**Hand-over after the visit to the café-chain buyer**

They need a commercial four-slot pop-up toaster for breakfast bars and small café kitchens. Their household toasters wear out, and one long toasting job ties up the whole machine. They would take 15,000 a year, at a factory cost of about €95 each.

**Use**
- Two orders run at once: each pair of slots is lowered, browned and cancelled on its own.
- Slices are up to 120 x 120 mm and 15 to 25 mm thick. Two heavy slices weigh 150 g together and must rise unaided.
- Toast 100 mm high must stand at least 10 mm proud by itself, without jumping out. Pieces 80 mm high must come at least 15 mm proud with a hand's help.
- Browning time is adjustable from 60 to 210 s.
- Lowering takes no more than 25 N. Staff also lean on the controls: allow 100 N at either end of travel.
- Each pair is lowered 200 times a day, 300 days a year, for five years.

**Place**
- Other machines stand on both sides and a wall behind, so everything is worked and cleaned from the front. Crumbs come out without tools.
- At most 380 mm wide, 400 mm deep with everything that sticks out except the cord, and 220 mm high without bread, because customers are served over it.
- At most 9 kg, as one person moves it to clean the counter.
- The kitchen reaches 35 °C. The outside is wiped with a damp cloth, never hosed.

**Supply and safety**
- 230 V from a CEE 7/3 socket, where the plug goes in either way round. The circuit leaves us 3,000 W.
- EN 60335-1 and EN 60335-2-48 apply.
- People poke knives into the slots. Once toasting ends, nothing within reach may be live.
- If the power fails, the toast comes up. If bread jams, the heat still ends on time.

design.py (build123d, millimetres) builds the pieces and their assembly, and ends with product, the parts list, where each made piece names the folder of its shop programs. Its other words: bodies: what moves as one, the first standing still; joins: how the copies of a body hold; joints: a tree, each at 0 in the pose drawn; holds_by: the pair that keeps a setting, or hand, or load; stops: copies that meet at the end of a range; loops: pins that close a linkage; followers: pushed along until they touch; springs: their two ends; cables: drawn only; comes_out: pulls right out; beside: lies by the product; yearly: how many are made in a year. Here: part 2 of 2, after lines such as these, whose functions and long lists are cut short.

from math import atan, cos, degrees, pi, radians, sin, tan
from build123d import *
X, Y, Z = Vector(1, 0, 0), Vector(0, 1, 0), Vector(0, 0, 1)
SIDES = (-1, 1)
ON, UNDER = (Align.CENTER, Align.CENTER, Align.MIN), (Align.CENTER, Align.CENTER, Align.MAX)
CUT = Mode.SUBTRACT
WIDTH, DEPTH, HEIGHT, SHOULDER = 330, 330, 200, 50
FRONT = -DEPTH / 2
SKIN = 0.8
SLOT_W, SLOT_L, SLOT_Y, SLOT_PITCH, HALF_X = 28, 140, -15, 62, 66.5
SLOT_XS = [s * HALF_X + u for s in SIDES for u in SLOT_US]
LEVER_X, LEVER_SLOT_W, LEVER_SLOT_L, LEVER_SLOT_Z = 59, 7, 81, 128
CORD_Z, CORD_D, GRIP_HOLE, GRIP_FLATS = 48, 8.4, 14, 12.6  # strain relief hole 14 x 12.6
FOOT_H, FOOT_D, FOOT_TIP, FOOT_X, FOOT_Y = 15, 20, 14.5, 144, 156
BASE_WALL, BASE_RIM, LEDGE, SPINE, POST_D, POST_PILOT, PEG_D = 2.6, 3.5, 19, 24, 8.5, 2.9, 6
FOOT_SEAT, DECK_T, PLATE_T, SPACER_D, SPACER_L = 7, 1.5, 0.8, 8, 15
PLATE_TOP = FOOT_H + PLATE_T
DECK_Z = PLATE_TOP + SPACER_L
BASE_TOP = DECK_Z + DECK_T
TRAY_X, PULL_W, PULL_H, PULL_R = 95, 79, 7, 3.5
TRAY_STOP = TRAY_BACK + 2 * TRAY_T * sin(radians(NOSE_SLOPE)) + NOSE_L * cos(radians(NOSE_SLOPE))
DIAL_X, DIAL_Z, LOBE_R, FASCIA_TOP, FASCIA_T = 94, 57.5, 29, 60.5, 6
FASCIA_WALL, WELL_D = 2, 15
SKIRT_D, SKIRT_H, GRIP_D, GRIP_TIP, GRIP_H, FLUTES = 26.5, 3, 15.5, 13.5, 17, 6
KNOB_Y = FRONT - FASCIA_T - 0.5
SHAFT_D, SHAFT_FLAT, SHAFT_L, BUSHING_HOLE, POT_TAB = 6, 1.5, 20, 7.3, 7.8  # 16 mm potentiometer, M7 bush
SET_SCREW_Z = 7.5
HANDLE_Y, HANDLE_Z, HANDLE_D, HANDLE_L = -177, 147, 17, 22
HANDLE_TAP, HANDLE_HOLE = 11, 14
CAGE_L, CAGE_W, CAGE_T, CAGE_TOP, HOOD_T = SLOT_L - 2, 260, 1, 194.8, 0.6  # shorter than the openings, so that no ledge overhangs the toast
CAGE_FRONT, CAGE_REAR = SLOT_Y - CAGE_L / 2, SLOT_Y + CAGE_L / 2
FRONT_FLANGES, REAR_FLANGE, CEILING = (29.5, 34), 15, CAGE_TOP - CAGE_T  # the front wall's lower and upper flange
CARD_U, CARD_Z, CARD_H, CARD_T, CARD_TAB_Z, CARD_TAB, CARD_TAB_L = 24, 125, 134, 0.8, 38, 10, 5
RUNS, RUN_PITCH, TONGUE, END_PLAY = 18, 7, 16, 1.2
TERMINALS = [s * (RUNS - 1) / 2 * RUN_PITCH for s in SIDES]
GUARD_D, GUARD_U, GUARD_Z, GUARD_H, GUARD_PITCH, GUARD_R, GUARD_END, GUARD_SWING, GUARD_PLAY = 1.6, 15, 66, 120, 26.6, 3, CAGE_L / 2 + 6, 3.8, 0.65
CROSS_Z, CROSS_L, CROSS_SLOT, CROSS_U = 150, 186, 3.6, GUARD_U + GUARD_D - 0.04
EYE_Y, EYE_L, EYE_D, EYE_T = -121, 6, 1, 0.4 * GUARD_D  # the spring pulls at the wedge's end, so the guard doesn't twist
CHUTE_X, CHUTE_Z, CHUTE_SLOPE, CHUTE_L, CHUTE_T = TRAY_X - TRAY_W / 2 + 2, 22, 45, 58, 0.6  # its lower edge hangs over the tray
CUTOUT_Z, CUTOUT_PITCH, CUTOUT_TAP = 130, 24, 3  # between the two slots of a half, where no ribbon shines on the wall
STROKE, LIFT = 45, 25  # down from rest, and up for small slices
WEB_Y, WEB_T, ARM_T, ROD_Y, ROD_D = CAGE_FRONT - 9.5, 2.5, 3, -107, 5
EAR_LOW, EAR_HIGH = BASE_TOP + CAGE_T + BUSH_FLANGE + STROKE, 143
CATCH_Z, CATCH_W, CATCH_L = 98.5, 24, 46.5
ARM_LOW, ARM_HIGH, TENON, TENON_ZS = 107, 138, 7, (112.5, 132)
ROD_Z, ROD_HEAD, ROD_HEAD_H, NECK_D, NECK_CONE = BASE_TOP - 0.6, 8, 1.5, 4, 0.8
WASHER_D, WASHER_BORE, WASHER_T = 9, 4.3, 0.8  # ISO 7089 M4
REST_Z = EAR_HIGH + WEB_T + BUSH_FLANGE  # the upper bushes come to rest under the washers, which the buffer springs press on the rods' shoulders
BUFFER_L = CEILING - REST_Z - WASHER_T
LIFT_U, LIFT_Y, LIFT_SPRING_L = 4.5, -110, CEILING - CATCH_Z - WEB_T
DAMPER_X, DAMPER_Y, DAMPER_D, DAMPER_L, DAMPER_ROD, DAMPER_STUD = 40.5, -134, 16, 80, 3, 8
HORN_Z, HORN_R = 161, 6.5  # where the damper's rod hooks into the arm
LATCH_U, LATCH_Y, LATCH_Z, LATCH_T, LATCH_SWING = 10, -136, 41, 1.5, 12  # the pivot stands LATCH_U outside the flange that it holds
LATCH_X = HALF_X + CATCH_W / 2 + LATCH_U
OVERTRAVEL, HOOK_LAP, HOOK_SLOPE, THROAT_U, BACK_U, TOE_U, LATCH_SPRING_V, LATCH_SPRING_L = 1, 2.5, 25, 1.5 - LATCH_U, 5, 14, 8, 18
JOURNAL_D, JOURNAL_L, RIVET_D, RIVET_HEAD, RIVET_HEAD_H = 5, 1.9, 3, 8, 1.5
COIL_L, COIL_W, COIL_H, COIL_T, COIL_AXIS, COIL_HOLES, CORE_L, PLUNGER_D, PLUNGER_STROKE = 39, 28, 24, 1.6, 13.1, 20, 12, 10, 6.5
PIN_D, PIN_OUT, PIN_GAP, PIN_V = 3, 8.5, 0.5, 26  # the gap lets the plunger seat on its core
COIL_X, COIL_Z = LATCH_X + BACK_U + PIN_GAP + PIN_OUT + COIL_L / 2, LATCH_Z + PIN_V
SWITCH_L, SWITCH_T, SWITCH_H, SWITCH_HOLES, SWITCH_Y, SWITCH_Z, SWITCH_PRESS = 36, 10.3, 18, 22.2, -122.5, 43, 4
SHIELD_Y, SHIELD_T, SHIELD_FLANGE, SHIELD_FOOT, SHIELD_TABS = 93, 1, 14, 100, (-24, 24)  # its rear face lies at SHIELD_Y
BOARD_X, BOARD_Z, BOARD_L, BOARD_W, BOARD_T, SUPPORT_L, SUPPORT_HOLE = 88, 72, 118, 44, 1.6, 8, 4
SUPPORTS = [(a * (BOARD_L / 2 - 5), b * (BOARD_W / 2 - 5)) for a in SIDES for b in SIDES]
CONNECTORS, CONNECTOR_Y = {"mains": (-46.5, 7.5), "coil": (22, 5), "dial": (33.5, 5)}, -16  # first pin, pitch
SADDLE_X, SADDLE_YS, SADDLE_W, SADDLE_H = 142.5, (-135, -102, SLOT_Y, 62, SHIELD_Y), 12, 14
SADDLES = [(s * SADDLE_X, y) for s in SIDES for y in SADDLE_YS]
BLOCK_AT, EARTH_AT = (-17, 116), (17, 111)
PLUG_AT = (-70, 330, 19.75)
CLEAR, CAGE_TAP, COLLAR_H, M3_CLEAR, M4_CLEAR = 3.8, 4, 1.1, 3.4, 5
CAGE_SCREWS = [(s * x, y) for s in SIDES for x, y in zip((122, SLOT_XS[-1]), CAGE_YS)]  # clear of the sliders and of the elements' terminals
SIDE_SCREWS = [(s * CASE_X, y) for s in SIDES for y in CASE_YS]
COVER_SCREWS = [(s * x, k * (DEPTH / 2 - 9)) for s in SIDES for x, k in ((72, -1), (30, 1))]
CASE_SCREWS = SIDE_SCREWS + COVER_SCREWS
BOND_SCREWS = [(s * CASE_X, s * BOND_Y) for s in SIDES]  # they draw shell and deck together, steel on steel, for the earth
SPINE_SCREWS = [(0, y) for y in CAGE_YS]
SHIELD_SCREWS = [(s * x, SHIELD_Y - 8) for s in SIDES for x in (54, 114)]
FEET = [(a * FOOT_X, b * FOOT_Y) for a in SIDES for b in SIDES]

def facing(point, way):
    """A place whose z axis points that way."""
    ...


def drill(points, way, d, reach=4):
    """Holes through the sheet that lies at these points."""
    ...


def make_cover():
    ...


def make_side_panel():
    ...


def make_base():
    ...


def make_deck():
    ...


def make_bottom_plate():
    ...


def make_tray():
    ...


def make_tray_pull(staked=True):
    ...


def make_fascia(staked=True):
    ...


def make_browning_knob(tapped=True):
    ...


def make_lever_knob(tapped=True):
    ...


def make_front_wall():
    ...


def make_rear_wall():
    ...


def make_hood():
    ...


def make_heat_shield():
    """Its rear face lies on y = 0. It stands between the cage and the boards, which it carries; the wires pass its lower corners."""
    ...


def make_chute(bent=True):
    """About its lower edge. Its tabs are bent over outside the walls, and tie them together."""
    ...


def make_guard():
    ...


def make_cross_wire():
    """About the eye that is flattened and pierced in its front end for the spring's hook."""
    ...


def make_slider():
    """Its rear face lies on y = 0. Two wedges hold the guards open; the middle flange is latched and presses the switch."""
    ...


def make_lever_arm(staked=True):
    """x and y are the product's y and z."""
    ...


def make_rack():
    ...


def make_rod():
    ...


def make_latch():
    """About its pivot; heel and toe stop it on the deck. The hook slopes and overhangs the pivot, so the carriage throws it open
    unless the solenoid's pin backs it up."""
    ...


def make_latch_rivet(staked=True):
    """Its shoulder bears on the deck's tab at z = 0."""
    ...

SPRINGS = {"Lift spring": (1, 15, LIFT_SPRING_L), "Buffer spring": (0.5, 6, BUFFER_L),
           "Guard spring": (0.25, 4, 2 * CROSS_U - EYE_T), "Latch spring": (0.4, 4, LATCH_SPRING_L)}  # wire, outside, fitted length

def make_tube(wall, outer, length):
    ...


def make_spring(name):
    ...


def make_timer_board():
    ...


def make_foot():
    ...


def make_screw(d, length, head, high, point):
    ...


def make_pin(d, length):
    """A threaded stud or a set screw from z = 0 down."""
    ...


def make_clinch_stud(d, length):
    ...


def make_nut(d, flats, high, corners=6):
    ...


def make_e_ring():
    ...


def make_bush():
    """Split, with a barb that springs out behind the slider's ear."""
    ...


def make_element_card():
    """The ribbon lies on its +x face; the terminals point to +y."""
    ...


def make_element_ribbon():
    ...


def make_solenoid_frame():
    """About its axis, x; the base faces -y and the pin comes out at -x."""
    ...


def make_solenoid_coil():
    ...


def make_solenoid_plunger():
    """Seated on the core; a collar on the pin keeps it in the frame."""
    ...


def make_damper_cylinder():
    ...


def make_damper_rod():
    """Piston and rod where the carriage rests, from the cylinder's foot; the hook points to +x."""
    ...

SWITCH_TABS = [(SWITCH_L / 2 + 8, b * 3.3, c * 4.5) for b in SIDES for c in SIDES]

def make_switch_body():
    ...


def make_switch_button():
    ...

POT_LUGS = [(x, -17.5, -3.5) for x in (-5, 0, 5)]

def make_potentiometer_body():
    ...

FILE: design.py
def make_potentiometer_shaft():
    with BuildPart() as shaft:
        with Locations((0, 0, SHAFT_L)):
            Cylinder(SHAFT_D / 2, SHAFT_L + 1.4, align=UNDER)
            chamfer(shaft.edges().sort_by(Axis.Z)[-1], 0.5)
            with Locations((0, -SHAFT_FLAT - SHAFT_D / 2)):
                Box(SHAFT_D, SHAFT_D, 10, align=UNDER, mode=CUT)
    return shaft.part

def make_cutout():
    with BuildPart() as cutout:
        with BuildSketch():
            SlotCenterToCenter(CUTOUT_PITCH, 9, rotation=90)
            with GridLocations(0, CUTOUT_PITCH, 1, 2):
                Circle(M3_CLEAR / 2, mode=CUT)
        extrude(amount=0.8)
        Cylinder(8, 13, align=ON)
        with GridLocations(12, 0, 2, 1):
            Box(0.8, 6.3, 22, align=ON)
    return cutout.part


def barb(z, way, t):
    """A split barb that snaps through a sheet of t."""
    neck = SUPPORT_HOLE / 2 - 0.05
    with BuildPart() as peg:
        Cylinder(neck, t + 0.1, align=ON)
        with Locations((0, 0, t + 0.1)):
            Cone(neck + 0.45, neck - 0.6, 3, align=ON)
        Box(1.4, 8, 8, align=ON, mode=CUT)
    add(facing((0, 0, z), way) * peg.part)


def make_board_support():
    with BuildPart() as support:
        Cylinder(3, SUPPORT_L, align=ON)
        barb(0, -Z, SHIELD_T)
        barb(SUPPORT_L, Z, BOARD_T)
    return support.part


def make_wire_saddle():
    with BuildPart() as saddle:
        with BuildSketch(Plane.XZ):
            with Locations((0, SADDLE_H / 2)):
                RectangleRounded(SADDLE_W, SADDLE_H, 2)
                RectangleRounded(SADDLE_W - 2.4, SADDLE_H - 3, 1, mode=CUT)
            with Locations((0, SADDLE_H)):
                Rectangle(0.8, 4, mode=CUT)
        extrude(amount=2.5, both=True)
        barb(0, -Z, DECK_T)
    return saddle.part


def make_terminal_block():
    with BuildPart() as block:
        Box(26, 18, 4, align=ON)
        with GridLocations(17, 0, 2, 1):
            Box(9, 18, 15, align=ON)
            with GridLocations(0, 9, 1, 2), Locations((0, 0, 15)):
                Cylinder(2.6, 3, align=UNDER, mode=CUT)
        drill([(s * 8.5, 0, 6) for s in SIDES], Y, 4, 18)
        drill([(0, 0, 2)], Z, M3_CLEAR)
    return block.part


def make_ring_terminal():
    with BuildPart() as lug:
        with BuildSketch():
            SlotCenterPoint((0, 2), (0, 4), 8)
            Circle(2.15, mode=CUT)
        extrude(amount=1.6)
        with Locations(facing((0, 7, 2.1), Y)):
            Cylinder(2.1, 7, align=ON)
    return lug.part


def make_strain_relief():
    with BuildPart() as bush:
        Cylinder(GRIP_HOLE / 2 - 0.1, SKIN + 0.1, align=UNDER)
        with Locations((0, 0, -SKIN - 0.1)):
            Cone(GRIP_HOLE / 2 - 0.9, GRIP_HOLE / 2 + 0.5, 10, align=UNDER)
        Box(2 * GRIP_HOLE, GRIP_FLATS - 0.2, 30, mode=Mode.INTERSECT)
        Box(2 * GRIP_HOLE, 0.3, 12, align=UNDER, mode=CUT)
        Cylinder(8.5, 7.2, align=ON)
        Cylinder(CORD_D / 2 - 0.2, 30, mode=CUT)
    return bush.part


def make_plug():
    """CEE 7/7."""
    with BuildPart() as plug:
        with BuildSketch(Plane.XZ):
            Polygon((0, 0), (18.4, 0), (18.4, 17.5), (19.75, 17.5), (19.75, 21.5), (9, 38), (6.5, 38), (5.2, 62), (0, 62), align=None)
        revolve()
        with GridLocations(0, 50.4, 1, 2):  # channels with the earth contacts
            Box(9, 20, 17.5, align=ON, mode=CUT)
        with GridLocations(19, 0, 2, 1):
            Cylinder(2.4, 19, align=UNDER)
        fillet(plug.edges().group_by(Axis.Z)[0], 1.7)
    return plug.part


def on_front(x, y, z):
    """Upright, with its z axis toward the user."""
    return Location((x, y, z), (90, 0, 0))


def handed(s, x, y, z):
    """A place in the right half, or turned round in the left."""
    return Location((s * x, y, z), (0, 0, 90 - 90 * s))


FACES = [(x, s) for x in SLOT_XS for s in SIDES]  # each slot has a card and a guard on either side
CARDS = [Location((x + s * CARD_U, SLOT_Y, CARD_Z), (0, 90 + 90 * s, 0)) for x, s in FACES]
SWITCHES = [handed(s, HALF_X, SWITCH_Y, SWITCH_Z) for s in SIDES]
COILS = [Location((s * COIL_X, LATCH_Y, COIL_Z), (0, 90 - 90 * s, 0)) for s in SIDES]
DAMPERS = [handed(s, DAMPER_X, DAMPER_Y, BASE_TOP) for s in SIDES]
POTS = [on_front(s * DIAL_X, FRONT + SKIN, DIAL_Z) for s in SIDES]
BOARDS = [Plane((s * BOARD_X, SHIELD_Y + SUPPORT_L, BOARD_Z), x_dir=-X, z_dir=Y).location for s in SIDES]  # upright, terminals down
SWITCH_SCREWS = [(s * HALF_X + k * SWITCH_HOLES / 2, SWITCH_Y + SWITCH_T / 2 + DECK_T, SWITCH_Z) for s in SIDES for k in SIDES]
BUTTON_Z = CATCH_Z - STROKE + SWITCH_PRESS

if __name__ == "__main__":
    side_panel, tray, tray_pull, foot = make_side_panel(), make_tray(), make_tray_pull(), make_foot()
    browning_knob, lever_knob, slider, arm, rack = make_browning_knob(), make_lever_knob(), make_slider(), make_lever_arm(), make_rack()
    guard, cross_wire, card, ribbon = make_guard(), make_cross_wire(), make_element_card(), make_element_ribbon()
    rod, bush, latch, rivet, support = make_rod(), make_bush(), make_latch(), make_latch_rivet(), make_board_support()
    m3, m4 = {n: make_screw(3, n, 5.6, 2.4, 0.35) for n in (3, 4, 10, 16)}, {n: make_screw(4, n, 8, 3.1, 0.5) for n in (6, 10, 20)}
    assembly = Compound(children=[
        Location() * make_cover(),  # Cover-1
        *[Plane((s * WIDTH / 2, 0, 0), x_dir=s * Y, z_dir=s * X).location * side_panel for s in SIDES],  # Side panel
        *[Pos(x, y, BASE_TOP + SKIN) * make_nut(4, 7, 3.5, 4) for x, y in sorted(SIDE_SCREWS + BOND_SCREWS) + COVER_SCREWS],  # Weld nut
        Location() * make_base(),  # Base-1
        Location() * make_deck(),  # Deck-1
        Location() * make_bottom_plate(),  # Bottom plate-1
        *[Pos(x, y, PLATE_TOP) * make_tube(1.85, SPACER_D, SPACER_L) for x, y in SPINE_SCREWS],  # Spacer
        *[Pos(x, y) * foot for x, y in FEET],  # Foot
        *[Pos(s * TRAY_X, 0) * tray for s in SIDES],  # Crumb tray
        *[Pos(s * TRAY_X, 0, FOOT_H) * tray_pull for s in SIDES],  # Tray pull
        on_front(0, FRONT, 0) * make_fascia(),  # Fascia-1
        *[on_front(s * DIAL_X, KNOB_Y, DIAL_Z) * browning_knob for s in SIDES],  # Browning knob
        *[facing((s * DIAL_X, KNOB_Y - SET_SCREW_Z, DIAL_Z - SHAFT_FLAT - 6), -Z) * make_pin(3, 6) for s in SIDES],  # Set screw
        *[facing((s * LEVER_X + k * ARM_T / 2, HANDLE_Y, HANDLE_Z), k * X) * lever_knob for s in SIDES for k in SIDES],  # Lever knob
        *[facing((s * LEVER_X + 10, HANDLE_Y, HANDLE_Z), X) * make_pin(4, 20) for s in SIDES],  # Knob stud, thread lock
        Pos(0, CAGE_FRONT) * make_front_wall(),  # Front wall-1
        Pos(0, CAGE_REAR) * make_rear_wall(),  # Rear wall-1
        Location() * make_hood(),  # Hood-1
        *[handed(s, CHUTE_X, SLOT_Y, CHUTE_Z) * Rot(0, CHUTE_SLOPE, 0) * make_chute() for s in SIDES],  # Crumb chute
        *[place * card for place in CARDS],  # Element card
        *[place * ribbon for place in CARDS],  # Heating element
        *[Pos(x + s * GUARD_U, SLOT_Y, GUARD_Z) * guard for x, s in FACES],  # Bread guard
        *[Location((x + s * CROSS_U, EYE_Y, CROSS_Z), (-90, 0, 0)) * cross_wire for x, s in FACES],  # Cross wire

        *[facing((x - CROSS_U + EYE_T / 2, EYE_Y, CROSS_Z), X) * make_spring("Guard spring") for x in SLOT_XS],  # Guard spring
        *[Pos(s * HALF_X, WEB_Y) * slider for s in SIDES],  # Slider
        *[Plane.YZ.offset(s * LEVER_X).location * arm for s in SIDES],  # Lever arm
        *[Pos(x, 0) * rack for x in SLOT_XS],  # Bread rack
        *[facing((x, ROD_Y, z), way) * bush for x in SLOT_XS for z, way in ((EAR_LOW, -Z), (EAR_HIGH + WEB_T, Z))],  # Bush
        *[Pos(x, ROD_Y, ROD_Z) * rod for x in SLOT_XS],  # Guide rod
        *[Location((x, ROD_Y, CAGE_TOP), (0, 0, 90)) * make_e_ring() for x in SLOT_XS],  # E-ring
        *[Pos(x, ROD_Y, REST_Z) * make_tube((WASHER_D - WASHER_BORE) / 2, WASHER_D, WASHER_T) for x in SLOT_XS],  # Rest washer
        *[Pos(x, ROD_Y, REST_Z + WASHER_T) * make_spring("Buffer spring") for x in SLOT_XS],  # Buffer spring
        *[Location((s * (HALF_X + LIFT_U), LIFT_Y, CATCH_Z + WEB_T), (0, 0, 90)) * make_spring("Lift spring") for s in SIDES],  # Lift spring
        *[place * make_damper_cylinder() for place in DAMPERS],  # Damper cylinder
        *[place * make_damper_rod() for place in DAMPERS],  # Damper rod
        *[facing((s * DAMPER_X, DAMPER_Y, DECK_Z), -Z) * make_nut(4, 7, 5) for s in SIDES],  # Damper nut
        *[handed(s, LATCH_X, LATCH_Y, LATCH_Z) * Rot(90, 0, 0) * latch for s in SIDES],  # Latch
        *[facing((s * LATCH_X, LATCH_Y - JOURNAL_L / 2, LATCH_Z), Y) * rivet for s in SIDES],  # Latch rivet
        *[facing((s * (LATCH_X + THROAT_U), LATCH_Y, LATCH_Z + LATCH_SPRING_V), -s * X) * make_spring("Latch spring") for s in SIDES],  # Latch spring
        *[place * make_solenoid_frame() for place in COILS],  # Solenoid frame
        *[place * make_solenoid_coil() for place in COILS],  # Solenoid coil
        *[place * make_solenoid_plunger() for place in COILS],  # Solenoid plunger
        *[facing((s * COIL_X + k * COIL_HOLES / 2, LATCH_Y - COIL_AXIS - DECK_T, COIL_Z), -Y) * m3[3] for s in SIDES for k in SIDES],  # Solenoid screw, thread lock
        *[place * make_switch_body() for place in SWITCHES],  # Switch body
        *[Pos(s * HALF_X, SWITCH_Y, BUTTON_Z) * make_switch_button() for s in SIDES],  # Switch button
        *[facing(p, Y) * m3[16] for p in SWITCH_SCREWS],  # Switch screw
        *[facing((x, SWITCH_Y - SWITCH_T / 2, z), -Y) * make_nut(3, 5.5, 4) for x, _, z in SWITCH_SCREWS],  # Switch nut
        *[place * make_potentiometer_body() for place in POTS],  # Potentiometer body
        *[place * make_potentiometer_shaft() for place in POTS],  # Potentiometer shaft
        *[place * Pos(0, 0, SKIN + FASCIA_WALL) * make_nut(7, 10, 2) for place in POTS],  # Potentiometer nut
        *[Location((s * HALF_X, CAGE_REAR + CAGE_T, CUTOUT_Z), (-90, 0, 0)) * make_cutout() for s in SIDES],  # Thermal cut-out
        *[facing((s * HALF_X, CAGE_REAR + CAGE_T + 0.8, CUTOUT_Z + k * CUTOUT_PITCH / 2), Y) * m3[4] for s in SIDES for k in SIDES],  # Cut-out screw
        Pos(0, SHIELD_Y) * make_heat_shield(),  # Heat shield-1
        *[place * make_timer_board() for place in BOARDS],  # Timer board
        *[place * Pos(x, y, -SUPPORT_L) * support for place in BOARDS for x, y in SUPPORTS],  # Board support
        *[Pos(x, y, BASE_TOP) * make_wire_saddle() for x, y in SADDLES],  # Wire saddle
        Pos(*BLOCK_AT, BASE_TOP) * make_terminal_block(),  # Terminal block-1
        Pos(*BLOCK_AT, BASE_TOP + 4) * m3[10],  # Block screw-1
        facing((*BLOCK_AT, DECK_Z), -Z) * make_nut(3, 5.5, 4),  # Block nut-1
        Pos(*EARTH_AT, DECK_Z) * make_clinch_stud(4, 10),  # Earth stud-1
        Pos(*EARTH_AT, BASE_TOP) * make_ring_terminal(),  # Earth terminal-1
        Pos(*EARTH_AT, BASE_TOP + 1.6) * make_nut(4, 7, 5),  # Earth nut-1
        Location((0, DEPTH / 2, CORD_Z), (-90, 0, 0)) * make_strain_relief(),  # Strain relief-1
        on_front(*PLUG_AT) * make_plug(),  # Mains plug-1
        *[facing((x, y, DECK_Z), -Z) * m4[6] for x, y in CAGE_SCREWS],  # Cage screw
        *[facing((x, y, DECK_Z), -Z) * m4[6] for x, y in SHIELD_SCREWS],  # Shield screw
        *[Pos(x, y, CAGE_TOP + HOOD_T) * m4[6] for x, y in CAGE_SCREWS + SPINE_SCREWS],  # Hood screw
        *[facing((x, y, DECK_Z - BASE_WALL), -Z) * m4[10] for x, y in CASE_SCREWS],  # Case screw, thread lock
        *[facing((x, y, DECK_Z), -Z) * m4[6] for x, y in BOND_SCREWS],  # Bonding screw, thread lock
        *[facing((x, y, FOOT_H), -Z) * m4[20] for x, y in SPINE_SCREWS],  # Plate screw
        *[facing((x, y, FOOT_H - FOOT_SEAT), -Z) * make_screw(3.5, 19, 6.6, 2.9, 2.8) for x, y in FEET],  # Foot screw
    ])


# The product


def copies(name, count, first=1):
    return [f"{name}-{k}" for k in range(first, first + count)]


def share(name, n, each):
    """The copies of a piece that belong to half n."""
    return copies(name, each, (n - 1) * each + 1)


def put(names, way, travel):
    return {"put": names, "from": way, "travel": travel}


def made(name, material, finish, **more):
    return {name: {"folder": name.lower().replace(" ", "_"), "material": material, "finish": finish, **more}}


def bought(name, unit, material, finish, grams, **more):
    return {name: {"bought": unit, "material": material, "finish": finish, "grams": grams, **more}}


def thread(male, d, pitch, start, end):
    return {"male": male, "d": d, "pitch": pitch, "from": start, "to": end}


def wire(d, finish, *points):
    """A wire through these points of the frame."""
    at = [Vector(p) for p in points]
    ways = [((b - p).normalized() if k + 1 < len(at) else Vector()) + ((p - a).normalized() if k else Vector())
            for k, (a, p, b) in enumerate(zip([at[0], *at], at, [*at[1:], at[-1]]))]
    return {"d": d, "finish": finish, "through": [["frame", p, way.normalized()] for p, way in zip(at, ways)]}


def harness(n, s):
    """Live through the cut-out, and neutral, go by the switch's two poles to the board; four elements in series lie between the two poles of its relay."""
    def spot(place, *p):
        return (place * Pos(*p)).position

    def lane(k, first=1, last=4):
        """Through the saddles, three wires abreast; the last saddle leads them past the heat shield."""
        return [Vector(s * (SADDLE_X + 2.7 * (k % 3 - 1)), y, BASE_TOP + 3.5 + 2.7 * (k // 3)) for y in (*SADDLE_YS[first:last + 1], SADDLE_YS[last] + 7)]

    def across(k):
        """From the cage's terminals, past the heat shield."""
        return [lane(k)[-2] + (-10 * s, -15, 6), lane(k)[-2] - 5 * Y, *lane(k, 4)]

    def pad(name, k):
        pin = spot(BOARDS[n - 1], CONNECTORS[name][0] + k * CONNECTORS[name][1], CONNECTOR_Y, BOARD_T)
        return [pin + (8 * s, 6, -15), pin + (0, 4, -6), pin]

    cards = CARDS[4 * n - 4:4 * n][::s]  # from the middle outward
    ends = [sorted((spot(c, CARD_T / 2 + 0.15, CAGE_L / 2 + TONGUE, z) for z in TERMINALS), key=Z.dot) for c in cards]
    tabs = sorted((spot(SWITCHES[n - 1], *p) for p in SWITCH_TABS), key=lambda p: (p.Z, p.Y))
    to_rear = [[tab, tab + 14 * s * X, Vector(s * 128, tab.Y + 1, tab.Z / 2 + 20), lane(k)[0] - 9 * Y] for k, tab in enumerate(tabs)]
    live, neutral = (Vector(BLOCK_AT[0] + k * 8.5, BLOCK_AT[1] - 9, BASE_TOP + 6) for k in SIDES)
    cut = [Vector(s * (HALF_X + k * 6), CAGE_REAR + CAGE_T + 22, CUTOUT_Z) for k in SIDES]
    links = [(ends[k][1 - k % 2], ends[k + 1][1 - k % 2]) for k in range(3)]
    first, last = ends[0][0], ends[3][0]
    to_block = [[Vector(s * 132, SHIELD_Y + 14, pole.Z), pole + (20 * s, -9, 0), pole + (2 * s, -6, 0), pole] for pole in (live, neutral)]
    mains = [[cut[0], cut[0] + 6 * Y, cut[0] + 10 * Y - 30 * Z, Vector(s * 90, 84, 56), *across(3), *to_block[0]],
             [*to_rear[3], *lane(3, last=3), Vector(s * 141, 78, 62), cut[1] + 10 * Y - 30 * Z, cut[1] + 6 * Y, cut[1]],
             [*to_rear[2], *lane(2), *pad("mains", 1)],
             [first, first + 6 * Y, first + (16 * s, 12, -12), *across(4), *pad("mains", 2)],
             *[[a, a + 5 * Y, (a + b) / 2 + 8 * Y, b + 5 * Y, b] for a, b in links],
             [last, last + 6 * Y, *across(5), *pad("mains", 3)],
             [*to_rear[1], *lane(1), *pad("mains", 0)],
             [*to_rear[0], *lane(0), *to_block[1]]]
    coil = [spot(COILS[n - 1], k * 4, COIL_H - COIL_AXIS + 3, 0) for k in SIDES]
    lugs = [spot(POTS[n - 1], *p) for p in POT_LUGS[:2]]
    signal = [*[[p, p + 3 * Y, lane(8 + k)[0] - 10 * Y, *lane(8 + k), *pad("coil", k)] for k, p in enumerate(coil)],
              *[[p, p + (4 * s, 1.5, -2 * k - 1), Vector(s * 137, -157, 39 - 2 * k), lane(6 + k, 0)[0] - 12 * Y, *lane(6 + k, 0), *pad("dial", k)] for k, p in enumerate(lugs)]]
    return [wire(2.2, "white glass fibre", *w) for w in mains] + [wire(1.4, "red glass fibre", *w) for w in signal]


STAINLESS, FERRITIC, NYLON, PBT, GREY = "stainless steel 304", "stainless steel 430", "PA6-GF30", "PBT-GF30 V0", "#b9bbbd plastic"
SOLENOID = "open-frame push solenoid 12 V, 3 W, continuous duty, holds 10 N seated, frame 39 x 28 x 24, captive plunger without spring"
SWITCH = "double-pole snap-action microswitch, long plunger (switches at 1 of 5.5 mm), 16 A 250 V, tabs 4.8, 125 C"
POT = "rotary potentiometer 16 mm, 500k logarithmic, D shaft 20, M7"
ELEMENT = "mica heating element 57.5 V 325 W, four in series on 230 V"
DAMPER = "air dashpot 16 x 80, stroke 72, one-way: 40 N s/m as the rod is pulled out, free as it is pushed in; hooked rod, M4 stud, 150 C"
HALVES, GUARDS = ((1, -1, "left"), (2, 1, "right")), [(k + 1, x, s) for k, (x, s) in enumerate(FACES)]
INLET = Vector(0, DEPTH / 2 - 14, CORD_Z)

product = {
    "name": "Commercial four-slot pop-up toaster",
    "yearly": 15000,
    "pieces": {
        **made("Cover", FERRITIC, "stainless steel"), **made("Side panel", STAINLESS, "stainless steel"),
        **made("Base", PBT, GREY), **made("Fascia", PBT, GREY, set=True), **made("Tray pull", NYLON, "#8d9093 plastic", set=True),
        **made("Browning knob", NYLON, "#8d9093 plastic", threads=[thread(False, 3, 0.5, [0, -GRIP_D / 2, SET_SCREW_Z], [0, -SHAFT_FLAT, SET_SCREW_Z])]),
        **made("Lever knob", NYLON, "#8d9093 plastic", threads=[thread(False, 4, 0.7, [0, 0, 0], [0, 0, HANDLE_TAP])]),
        **{k: v for name in ("Deck", "Bottom plate", "Heat shield") for k, v in made(name, "galvanised steel DX51D", "zinc steel").items()},
        **{k: v for name in ("Crumb tray", "Front wall", "Rear wall", "Hood", "Slider", "Bread rack") for k, v in made(name, FERRITIC, "stainless steel").items()},
        **made("Crumb chute", FERRITIC, "stainless steel", set=True),
        **{k: v for name in ("Bread guard", "Cross wire", "Guide rod", *SPRINGS) for k, v in made(name, STAINLESS, "stainless steel").items()},
        **made("Latch", "steel DC01", "zinc steel"), **made("Latch rivet", "cold-heading steel C10C", "zinc steel", set=True),
        **made("Lever arm", STAINLESS, "stainless steel", set=True),
        **made("Timer board", "FR4", "green"),
        **bought("Foot", "tapered rubber foot 20 x 15 with steel washer", "rubber", "black rubber", 4.5),
        **bought("Element card", ELEMENT, "mica", "#c9bfa6", 42), **bought("Heating element", ELEMENT, "nickel-chromium", "dark steel", 4),
        **bought("Bush", "split snap-in flanged bush 5 x 7 for 2.5 mm sheet, PPS with PTFE, 200 C", "PPS", "black plastic", 0.2),
        **bought("Solenoid frame", SOLENOID, "zinc steel", "zinc steel", 34, threads=[thread(False, 3, 0.5, [s * COIL_HOLES / 2, -COIL_AXIS, 0], [s * COIL_HOLES / 2, COIL_T - COIL_AXIS, 0]) for s in SIDES]),
        **bought("Solenoid coil", SOLENOID, "copper wire", "black tape", 60), **bought("Solenoid plunger", SOLENOID, "nickel-plated steel", "steel", 24),
        **bought("Damper cylinder", DAMPER, "aluminium", "aluminium", 13, threads=[thread(True, 4, 0.7, [0, 0, 0], [0, 0, -DAMPER_STUD])]),
        **bought("Damper rod", DAMPER, STAINLESS, "stainless steel", 7),
        **bought("Wire saddle", "snap-in wire saddle 12 x 14 for a 4 mm hole, heat-stabilised nylon, 125 C", "pa6", "white plastic", 0.4),
        **bought("Weld nut", "square weld nut DIN 928 M4, A2", STAINLESS, "stainless steel", 1, threads=[thread(False, 4, 0.7, [0, 0, 0], [0, 0, 3.5])]),
        **bought("Spacer", "round steel spacer 8 x 4.3 x 15, zinc-plated", "zinc steel", "zinc steel", 4.2),
        **bought("Switch body", SWITCH, "pbt", "black plastic", 14), **bought("Switch button", SWITCH, "pbt", "red plastic", 0.3),
        **bought("Potentiometer body", POT, "zinc steel", "zinc steel", 6.5, threads=[thread(True, 7, 0.75, [0, 0, 1], [0, 0, 7])]),
        **bought("Potentiometer shaft", POT, "aluminium", "aluminium", 1.6),
        **bought("Potentiometer nut", "thin panel nut M7x0.75, hexagon 10, 2 thick, brass", "brass", "nickel", 0.8, threads=[thread(False, 7, 0.75, [0, 0, 0], [0, 0, 2])]),
        **bought("Thermal cut-out", "ceramic one-shot thermal cut-out (thermal fuse), 350 C, 10 A 250 V", "steatite ceramic", "white ceramic", 8),
        **bought("Board support", "snap-in board support, 8 mm, for 4 mm holes, heat-stabilised nylon, 125 C", "pa6", "white plastic", 0.3),
        **bought("Terminal block", "ceramic terminal block, 2 poles, 4 mm2, 450 V, 24 A", "steatite ceramic", "white ceramic", 16),
        **bought("Earth terminal", "bare ring terminal 2.5 mm2, M4, with teeth", "copper, tinned", "tin", 1.2),
        **bought("Strain relief", "snap-in cord grip for a hole 14 x 12.6, cord 8.4, panel 0.8", "pa6", "black plastic", 2.2),
        **bought("Mains plug", "earthed mains plug CEE 7/7, 16 A 250 V, moulded on 1.5 m of rubber cord 3 x 1.5 mm2", "pvc", "black plastic", 210),
        **{name: {"bought": size} for size, names in {
            "TAPPING 3.5x19": ("Foot screw",), "ISO7045 M4x20": ("Plate screw",), "ISO7089 M4": ("Rest washer",), "ISO7045 M3x4": ("Cut-out screw",),
            "ISO7045 M3x3": ("Solenoid screw, thread lock",), "ISO7045 M3x10": ("Block screw",), "ISO7045 M3x16": ("Switch screw",), "ISO10511 M3": ("Switch nut", "Block nut"),
            "ISO7045 M4x6": ("Cage screw", "Hood screw", "Shield screw", "Bonding screw, thread lock"), "ISO7045 M4x10": ("Case screw, thread lock",), "ISO4026 M3x6": ("Set screw",), "ROD M4x20": ("Knob stud, thread lock",),
            "DIN6799 3.2": ("E-ring",), "STUD M4x10": ("Earth stud",), "ISO10511 M4": ("Earth nut", "Damper nut")}.items() for name in names},
    },
    "bodies": {"frame": []},
    "joins": [
        *[[panel, "Cover-1", "weld"] for panel in copies("Side panel", 2)],  # spot welds along the rim
        ["Fascia-1", "Cover-1", "stake"], ["Earth stud-1", "Deck-1", "press"], ["Strain relief-1", "Cover-1", "snap"],
        *[[f"Cross wire-{k}", f"Bread guard-{k}", "weld"] for k, _, _ in GUARDS],  # resistance welds at the crossings
        *[[name, "Heat shield-1", "snap"] for name in copies("Board support", 8)], *[[name, "Deck-1", "snap"] for name in copies("Wire saddle", 10)],
        *[[name, "Cover-1", "weld"] for name in copies("Weld nut", 4, 9)],
        *[[name, wall, "stake"] for name in copies("Crumb chute", 2) for wall in ("Front wall-1", "Rear wall-1")],
    ],
    "joints": [], "loops": [], "stops": [], "followers": [], "springs": [],
    "cables": [
        wire(CORD_D, "black rubber", Vector(PLUG_AT) - 62 * Y, Vector(PLUG_AT) + (4, -76, 0), (-25, 225, 30), (0, 190, CORD_Z), (0, DEPTH / 2 + 8, CORD_Z), INLET),
        *[wire(2.8, colour, INLET, (BLOCK_AT[0] + k * 8.5, BLOCK_AT[1] + 22, BASE_TOP + 8), (BLOCK_AT[0] + k * 8.5, BLOCK_AT[1] + 9, BASE_TOP + 6)) for k, colour in zip(SIDES, ("brown plastic", "blue plastic"))],
        wire(2.8, "green-yellow plastic", INLET, INLET + (14, -8, 22), INLET + (34, 2, 10),  # the longest core, so that it parts last
             (EARTH_AT[0], EARTH_AT[1] + 24, BASE_TOP + 5), (EARTH_AT[0], EARTH_AT[1] + 14, BASE_TOP + 2.1)),
        *[w for n, s, _ in HALVES for w in harness(n, s)],
    ],
    "beside": ["Mains plug-1"],
}

for n, s, half in HALVES:
    lever, damper, latch, plunger, button, dial, tray = (f"{half} {name}" for name in ("lever", "damper", "latch", "plunger", "switch", "dial", "tray"))
    pivot, pin, spring_end = (Vector(s * (LATCH_X + u), LATCH_Y, LATCH_Z + v) for u, v in ((0, 0), (BACK_U, PIN_V), (THROAT_U, LATCH_SPRING_V)))
    loop = Vector(s * (HALF_X + LIFT_U), LIFT_Y, CEILING)
    product["bodies"] |= {
        lever: [f"Slider-{n}", f"Lever arm-{n}", f"Knob stud, thread lock-{n}", *share("Lever knob", n, 2), *share("Bread rack", n, 2), *share("Bush", n, 4)],
        damper: [f"Damper rod-{n}"], latch: [f"Latch-{n}"], plunger: [f"Solenoid plunger-{n}"], button: [f"Switch button-{n}"],
        dial: [f"Browning knob-{n}", f"Set screw-{n}", f"Potentiometer shaft-{n}"], tray: [f"Crumb tray-{n}", f"Tray pull-{n}"]}
    product["joins"] += [
        [f"Lever arm-{n}", f"Slider-{n}", "stake"], [f"Latch rivet-{n}", "Deck-1", "stake"], [f"Tray pull-{n}", f"Crumb tray-{n}", "stake"],
        *[[name, f"Slider-{n}", "weld"] for name in share("Bread rack", n, 2)],  # a seam down the heel of the flange
        *[[name, f"Side panel-{n}", "weld"] for name in share("Weld nut", n, 4)],
        *[[name, f"Slider-{n}", "snap"] for name in share("Bush", n, 4)],
        *[[name, f"Timer board-{n}", "snap"] for name in share("Board support", n, 4)]]
    product["cables"] += [{"d": 2, "finish": "green-yellow silicone", "through": [  # earths the carriage: a slack loop, welded on at both ends
        [lever, [s * (LEVER_X - ARM_T / 2), -151, ARM_HIGH - 3], -s * X], ["frame", [s * 12, -151, BASE_TOP], -Z]]}]
    product["joints"] += [
        {"name": lever, "type": "slide", "on": "frame", "moves": lever, "at": [s * HALF_X, ROD_Y, EAR_HIGH], "axis": -Z, "range": [-LIFT, STROKE],
         "holds_by": [f"Latch-{n}", f"Slider-{n}"]},
        {"name": damper, "type": "slide", "on": "frame", "moves": damper, "at": [s * DAMPER_X, DAMPER_Y, BASE_TOP + DAMPER_L], "axis": -Z, "range": [-LIFT - 1, STROKE + 1]},
        {"name": latch, "type": "hinge", "on": "frame", "moves": latch, "at": pivot, "axis": s * Y, "range": [0, LATCH_SWING]},
        {"name": plunger, "type": "slide", "on": "frame", "moves": plunger, "at": pin, "axis": s * X, "range": [0, PLUNGER_STROKE]},
        {"name": button, "type": "slide", "on": "frame", "moves": button, "at": [s * HALF_X, SWITCH_Y, BUTTON_Z], "axis": -Z, "range": [0, SWITCH_PRESS + 1.5]},
        {"name": dial, "type": "hinge", "on": "frame", "moves": dial, "at": [s * DIAL_X, FRONT, DIAL_Z], "axis": Y, "range": [-60, 240],
         "holds_by": [f"Potentiometer shaft-{n}", f"Potentiometer body-{n}"]},
        {"name": tray, "type": "slide", "on": "frame", "moves": tray, "at": [s * TRAY_X, FRONT, PLATE_TOP], "axis": -Y, "range": [0, TRAY_STOP - FRONT + 10], "comes_out": True}]
    product["loops"] += [{"between": [damper, lever], "at": [s * LEVER_X, DAMPER_Y, HORN_Z], "axis": X}]
    product["stops"] += [
        {"joint": lever, "at": STROKE, "between": [f"Bush-{4 * n - 3}", "Front wall-1"]}, {"joint": lever, "at": -LIFT, "between": [f"Slider-{n}", "Front wall-1"]},
        {"joint": latch, "at": 0, "between": [f"Latch-{n}", "Deck-1"]}, {"joint": latch, "at": LATCH_SWING, "between": [f"Latch-{n}", "Deck-1"]},
        *[{"joint": plunger, "at": at, "between": [f"Solenoid plunger-{n}", f"Solenoid frame-{n}"]} for at in (0, PLUNGER_STROKE)],
        {"joint": tray, "at": 0, "between": [f"Crumb tray-{n}", "Bottom plate-1"]}]
    product["followers"] += [{"joint": latch, "between": [f"Latch-{n}", f"Slider-{n}"], "toward": -1},
                             {"joint": plunger, "between": [f"Solenoid plunger-{n}", f"Latch-{n}"], "toward": -1},  # its coil draws it in while toasting
                             {"joint": button, "between": [f"Switch button-{n}", f"Slider-{n}"], "toward": -1}]
    product["springs"] += [{"copy": f"Lift spring-{n}", "from": [lever, loop - LIFT_SPRING_L * Z], "to": ["frame", loop]},
                           {"copy": f"Latch spring-{n}", "from": [latch, spring_end], "to": ["frame", spring_end - s * LATCH_SPRING_L * X]}]

for k, x in enumerate(SLOT_XS, 1):
    name, seat = f"rest {k}", Vector(x, ROD_Y, REST_Z + WASHER_T)
    product["bodies"][name] = [f"Rest washer-{k}", f"Buffer spring-{k}"]
    product["joints"] += [{"name": name, "type": "slide", "on": "frame", "moves": name, "at": seat, "axis": Z, "range": [0, LIFT]}]
    product["stops"] += [{"joint": name, "at": 0, "between": [f"Rest washer-{k}", f"Guide rod-{k}"]}]
    product["followers"] += [{"joint": name, "between": [f"Rest washer-{k}", f"Bush-{2 * k}"], "toward": -1}]
    product["springs"] += [{"copy": f"Buffer spring-{k}", "from": [name, seat], "to": ["frame", seat + BUFFER_L * Z]}]

for k, x, s in GUARDS:
    name = f"guard {k}"
    product["bodies"][name] = [f"Bread guard-{k}", f"Cross wire-{k}"]
    # Its pivots also have 2 of end play each way
    product["joints"] += [{"name": name, "type": "hinge", "on": "frame", "moves": name, "at": [x + s * GUARD_U, SLOT_Y, GUARD_Z], "axis": -s * Y, "range": [-GUARD_PLAY, GUARD_SWING]}]
    product["stops"] += [{"joint": name, "at": GUARD_SWING, "between": [f"Cross wire-{k}", "Front wall-1"]}]
    product["followers"] += [{"joint": name, "between": [f"Cross wire-{k}", f"Slider-{1 + (x > 0)}"], "toward": 1}]
    if s > 0:
        start, end = ([f"guard {j}", [x + way * (CROSS_U - EYE_T / 2), EYE_Y, CROSS_Z]] for j, way in ((k - 1, -1), (k, 1)))
        product["springs"] += [{"copy": f"Guard spring-{k // 2}", "from": start, "to": end}]

product["order"] = [
    {"put": ["Deck-1"]}, put(["Earth stud-1"], -Z, 20), put(copies("Wire saddle", 10), Z, 20),
    put(copies("Latch", 2), Z, 50), put(copies("Latch rivet", 2), Y, 10),
    *[put([f"Switch body-{n}", f"Switch button-{n}"], Z, 50) for n in (1, 2)], put(copies("Switch nut", 4), Z, 40), put(copies("Switch screw", 4), Y, 20),
    *[put([f"Solenoid {part}-{n}" for part in ("frame", "coil", "plunger")], Z, 40) for n in (1, 2)],
    put(copies("Solenoid screw, thread lock", 4), -Y, 20), put(copies("Latch spring", 2), -Y, 40),
    *[{"group": f"grid {k}", "steps": [{"put": [f"Bread guard-{k}"]}, put([f"Cross wire-{k}"], s * X, 10)]} for k, _, s in GUARDS],
    *[{"group": f"carriage {n}", "steps": [{"put": [f"Slider-{n}"]}, put([f"Lever arm-{n}"], -Y, 50), put(share("Bread rack", n, 2), Y, 20),
                                           put(share("Bush", n, 4)[::2], -Z, 10), put(share("Bush", n, 4)[1::2], Z, 40)]} for n in (1, 2)],
    {"group": "cage", "steps": [  # stacked on the rear wall in a comb jig, and tied by chutes and hood before it is lifted
        {"put": ["Rear wall-1"]}, put(copies("Crumb chute", 2), -Y, 30),
        *[step for k, _, _ in GUARDS for step in (put([f"Element card-{k}", f"Heating element-{k}"], -Y, 200), put([f"@grid {k}"], -Y, 200))],
        put(["Front wall-1"], -Y, 45), put(["Hood-1"], Z, 180), put(copies("Hood screw", 6), Z, 20), *[put([f"@carriage {n}"], -Y, 190) for n in (1, 2)],
        put(copies("Rest washer", 4), -Y, 90), put(copies("Buffer spring", 4), -Y, 90), put(copies("Guide rod", 4), -Z, 180), put(copies("E-ring", 4), -Y, 90),
        put(copies("Lift spring", 2), -Y, 90), put(copies("Guard spring", 4), -Y, 60),
        *[{"put": [f"Damper cylinder-{n}", f"Damper rod-{n}"], "path": [-12 * s * X, -60 * Y]} for n, s, _ in HALVES],
        put(copies("Thermal cut-out", 2), Y, 30), put(copies("Cut-out screw", 4), Y, 30)]},
    put(["@cage"], Z, 70), put(copies("Cage screw", 4), -Z, 20), put(copies("Damper nut", 2), -Z, 20),
    {"group": "shield", "steps": [{"put": ["Heat shield-1"]}, put(copies("Board support", 8), Y, 20), put(copies("Timer board", 2), Y, 20)]},
    {"put": ["@shield"], "path": [6 * Z, 12 * Y, 170 * Z]}, put(copies("Shield screw", 4), -Z, 20),  # it passes behind the cut-outs' flag receptacles
    put(["Terminal block-1"], Z, 170), put(["Block screw-1"], Z, 170), put(["Block nut-1"], -Z, 20),
    *[{"group": f"side {n}", "steps": [{"put": [f"Side panel-{n}"]}, put(share("Weld nut", n, 4), -s * X, 20)]} for n, s, _ in HALVES],
    {"group": "shell", "steps": [
        {"put": ["Cover-1"]}, put(copies("Weld nut", 4, 9), Z, 10), *[put([f"@side {n}"], s * X, 30) for n, s, _ in HALVES], put(["Fascia-1"], -Y, 20),
        *[{"put": [f"Potentiometer body-{n}", f"Potentiometer shaft-{n}"], "path": [40 * Y, -60 * Z]} for n in (1, 2)], put(copies("Potentiometer nut", 2), -Y, 30)]},
    put(["Mains plug-1"], Z, 50),  # its cord is threaded through the open shell, and all wires are connected now
    put(["Earth terminal-1"], Z, 170), put(["Earth nut-1"], Z, 170),
    {"put": ["@shell"], "path": [-24 * Y, 180 * Z]}, put(copies("Bonding screw, thread lock", 2), -Z, 20), put(["Strain relief-1"], Y, 30),
    put(["Base-1"], -Z, 30), put(copies("Case screw, thread lock", 10), -Z, 30), put(copies("Spacer", 2), -Z, 30), put(["Bottom plate-1"], -Z, 30), put(copies("Plate screw", 2), -Z, 30),
    put(copies("Foot", 4), -Z, 20), put(copies("Foot screw", 4), -Z, 40),
    put(copies("Browning knob", 2), -Y, 30), put(copies("Set screw", 2), -Z, 15),
    put(copies("Knob stud, thread lock", 2), X, 25), put(copies("Lever knob", 4)[::2], -X, 30), put(copies("Lever knob", 4)[1::2], X, 30),
    *[step for n in (1, 2) for step in ({"group": f"tray {n}", "steps": [{"put": [f"Crumb tray-{n}"]}, put([f"Tray pull-{n}"], Z, 20)]}, put([f"@tray {n}"], -Y, 260))],
]
product["show"] = [
    {"move": {"left dial": 120, "right dial": 90}, "seconds": 0.8},
    {"move": {"left lever": STROKE}, "seconds": 0.8}, {"move": {"right lever": STROKE}, "seconds": 0.8}, {"light": True, "seconds": 1.4},
    {"light": False, "seconds": 0.2}, *[{"move": {f"{half} lever": 0}, "seconds": 0.6} for _, _, half in HALVES],
    {"move": {"right tray": 130}, "seconds": 0.8}, {"move": {"right tray": 0}, "seconds": 0.6},
]
product["spec"] = {"size": [340, 340, 200], "grams": 7500, "volts": 230, "watts": 2600,
                   "work": [{"drive": "left lever", "by": "hand", "out": "left switch", "travel": SWITCH_PRESS, "newtons": 4}],
                   "hot": {name: heat for piece, heat in (("Heating element", 750), ("Element card", 450)) for name in copies(piece, 8)}}
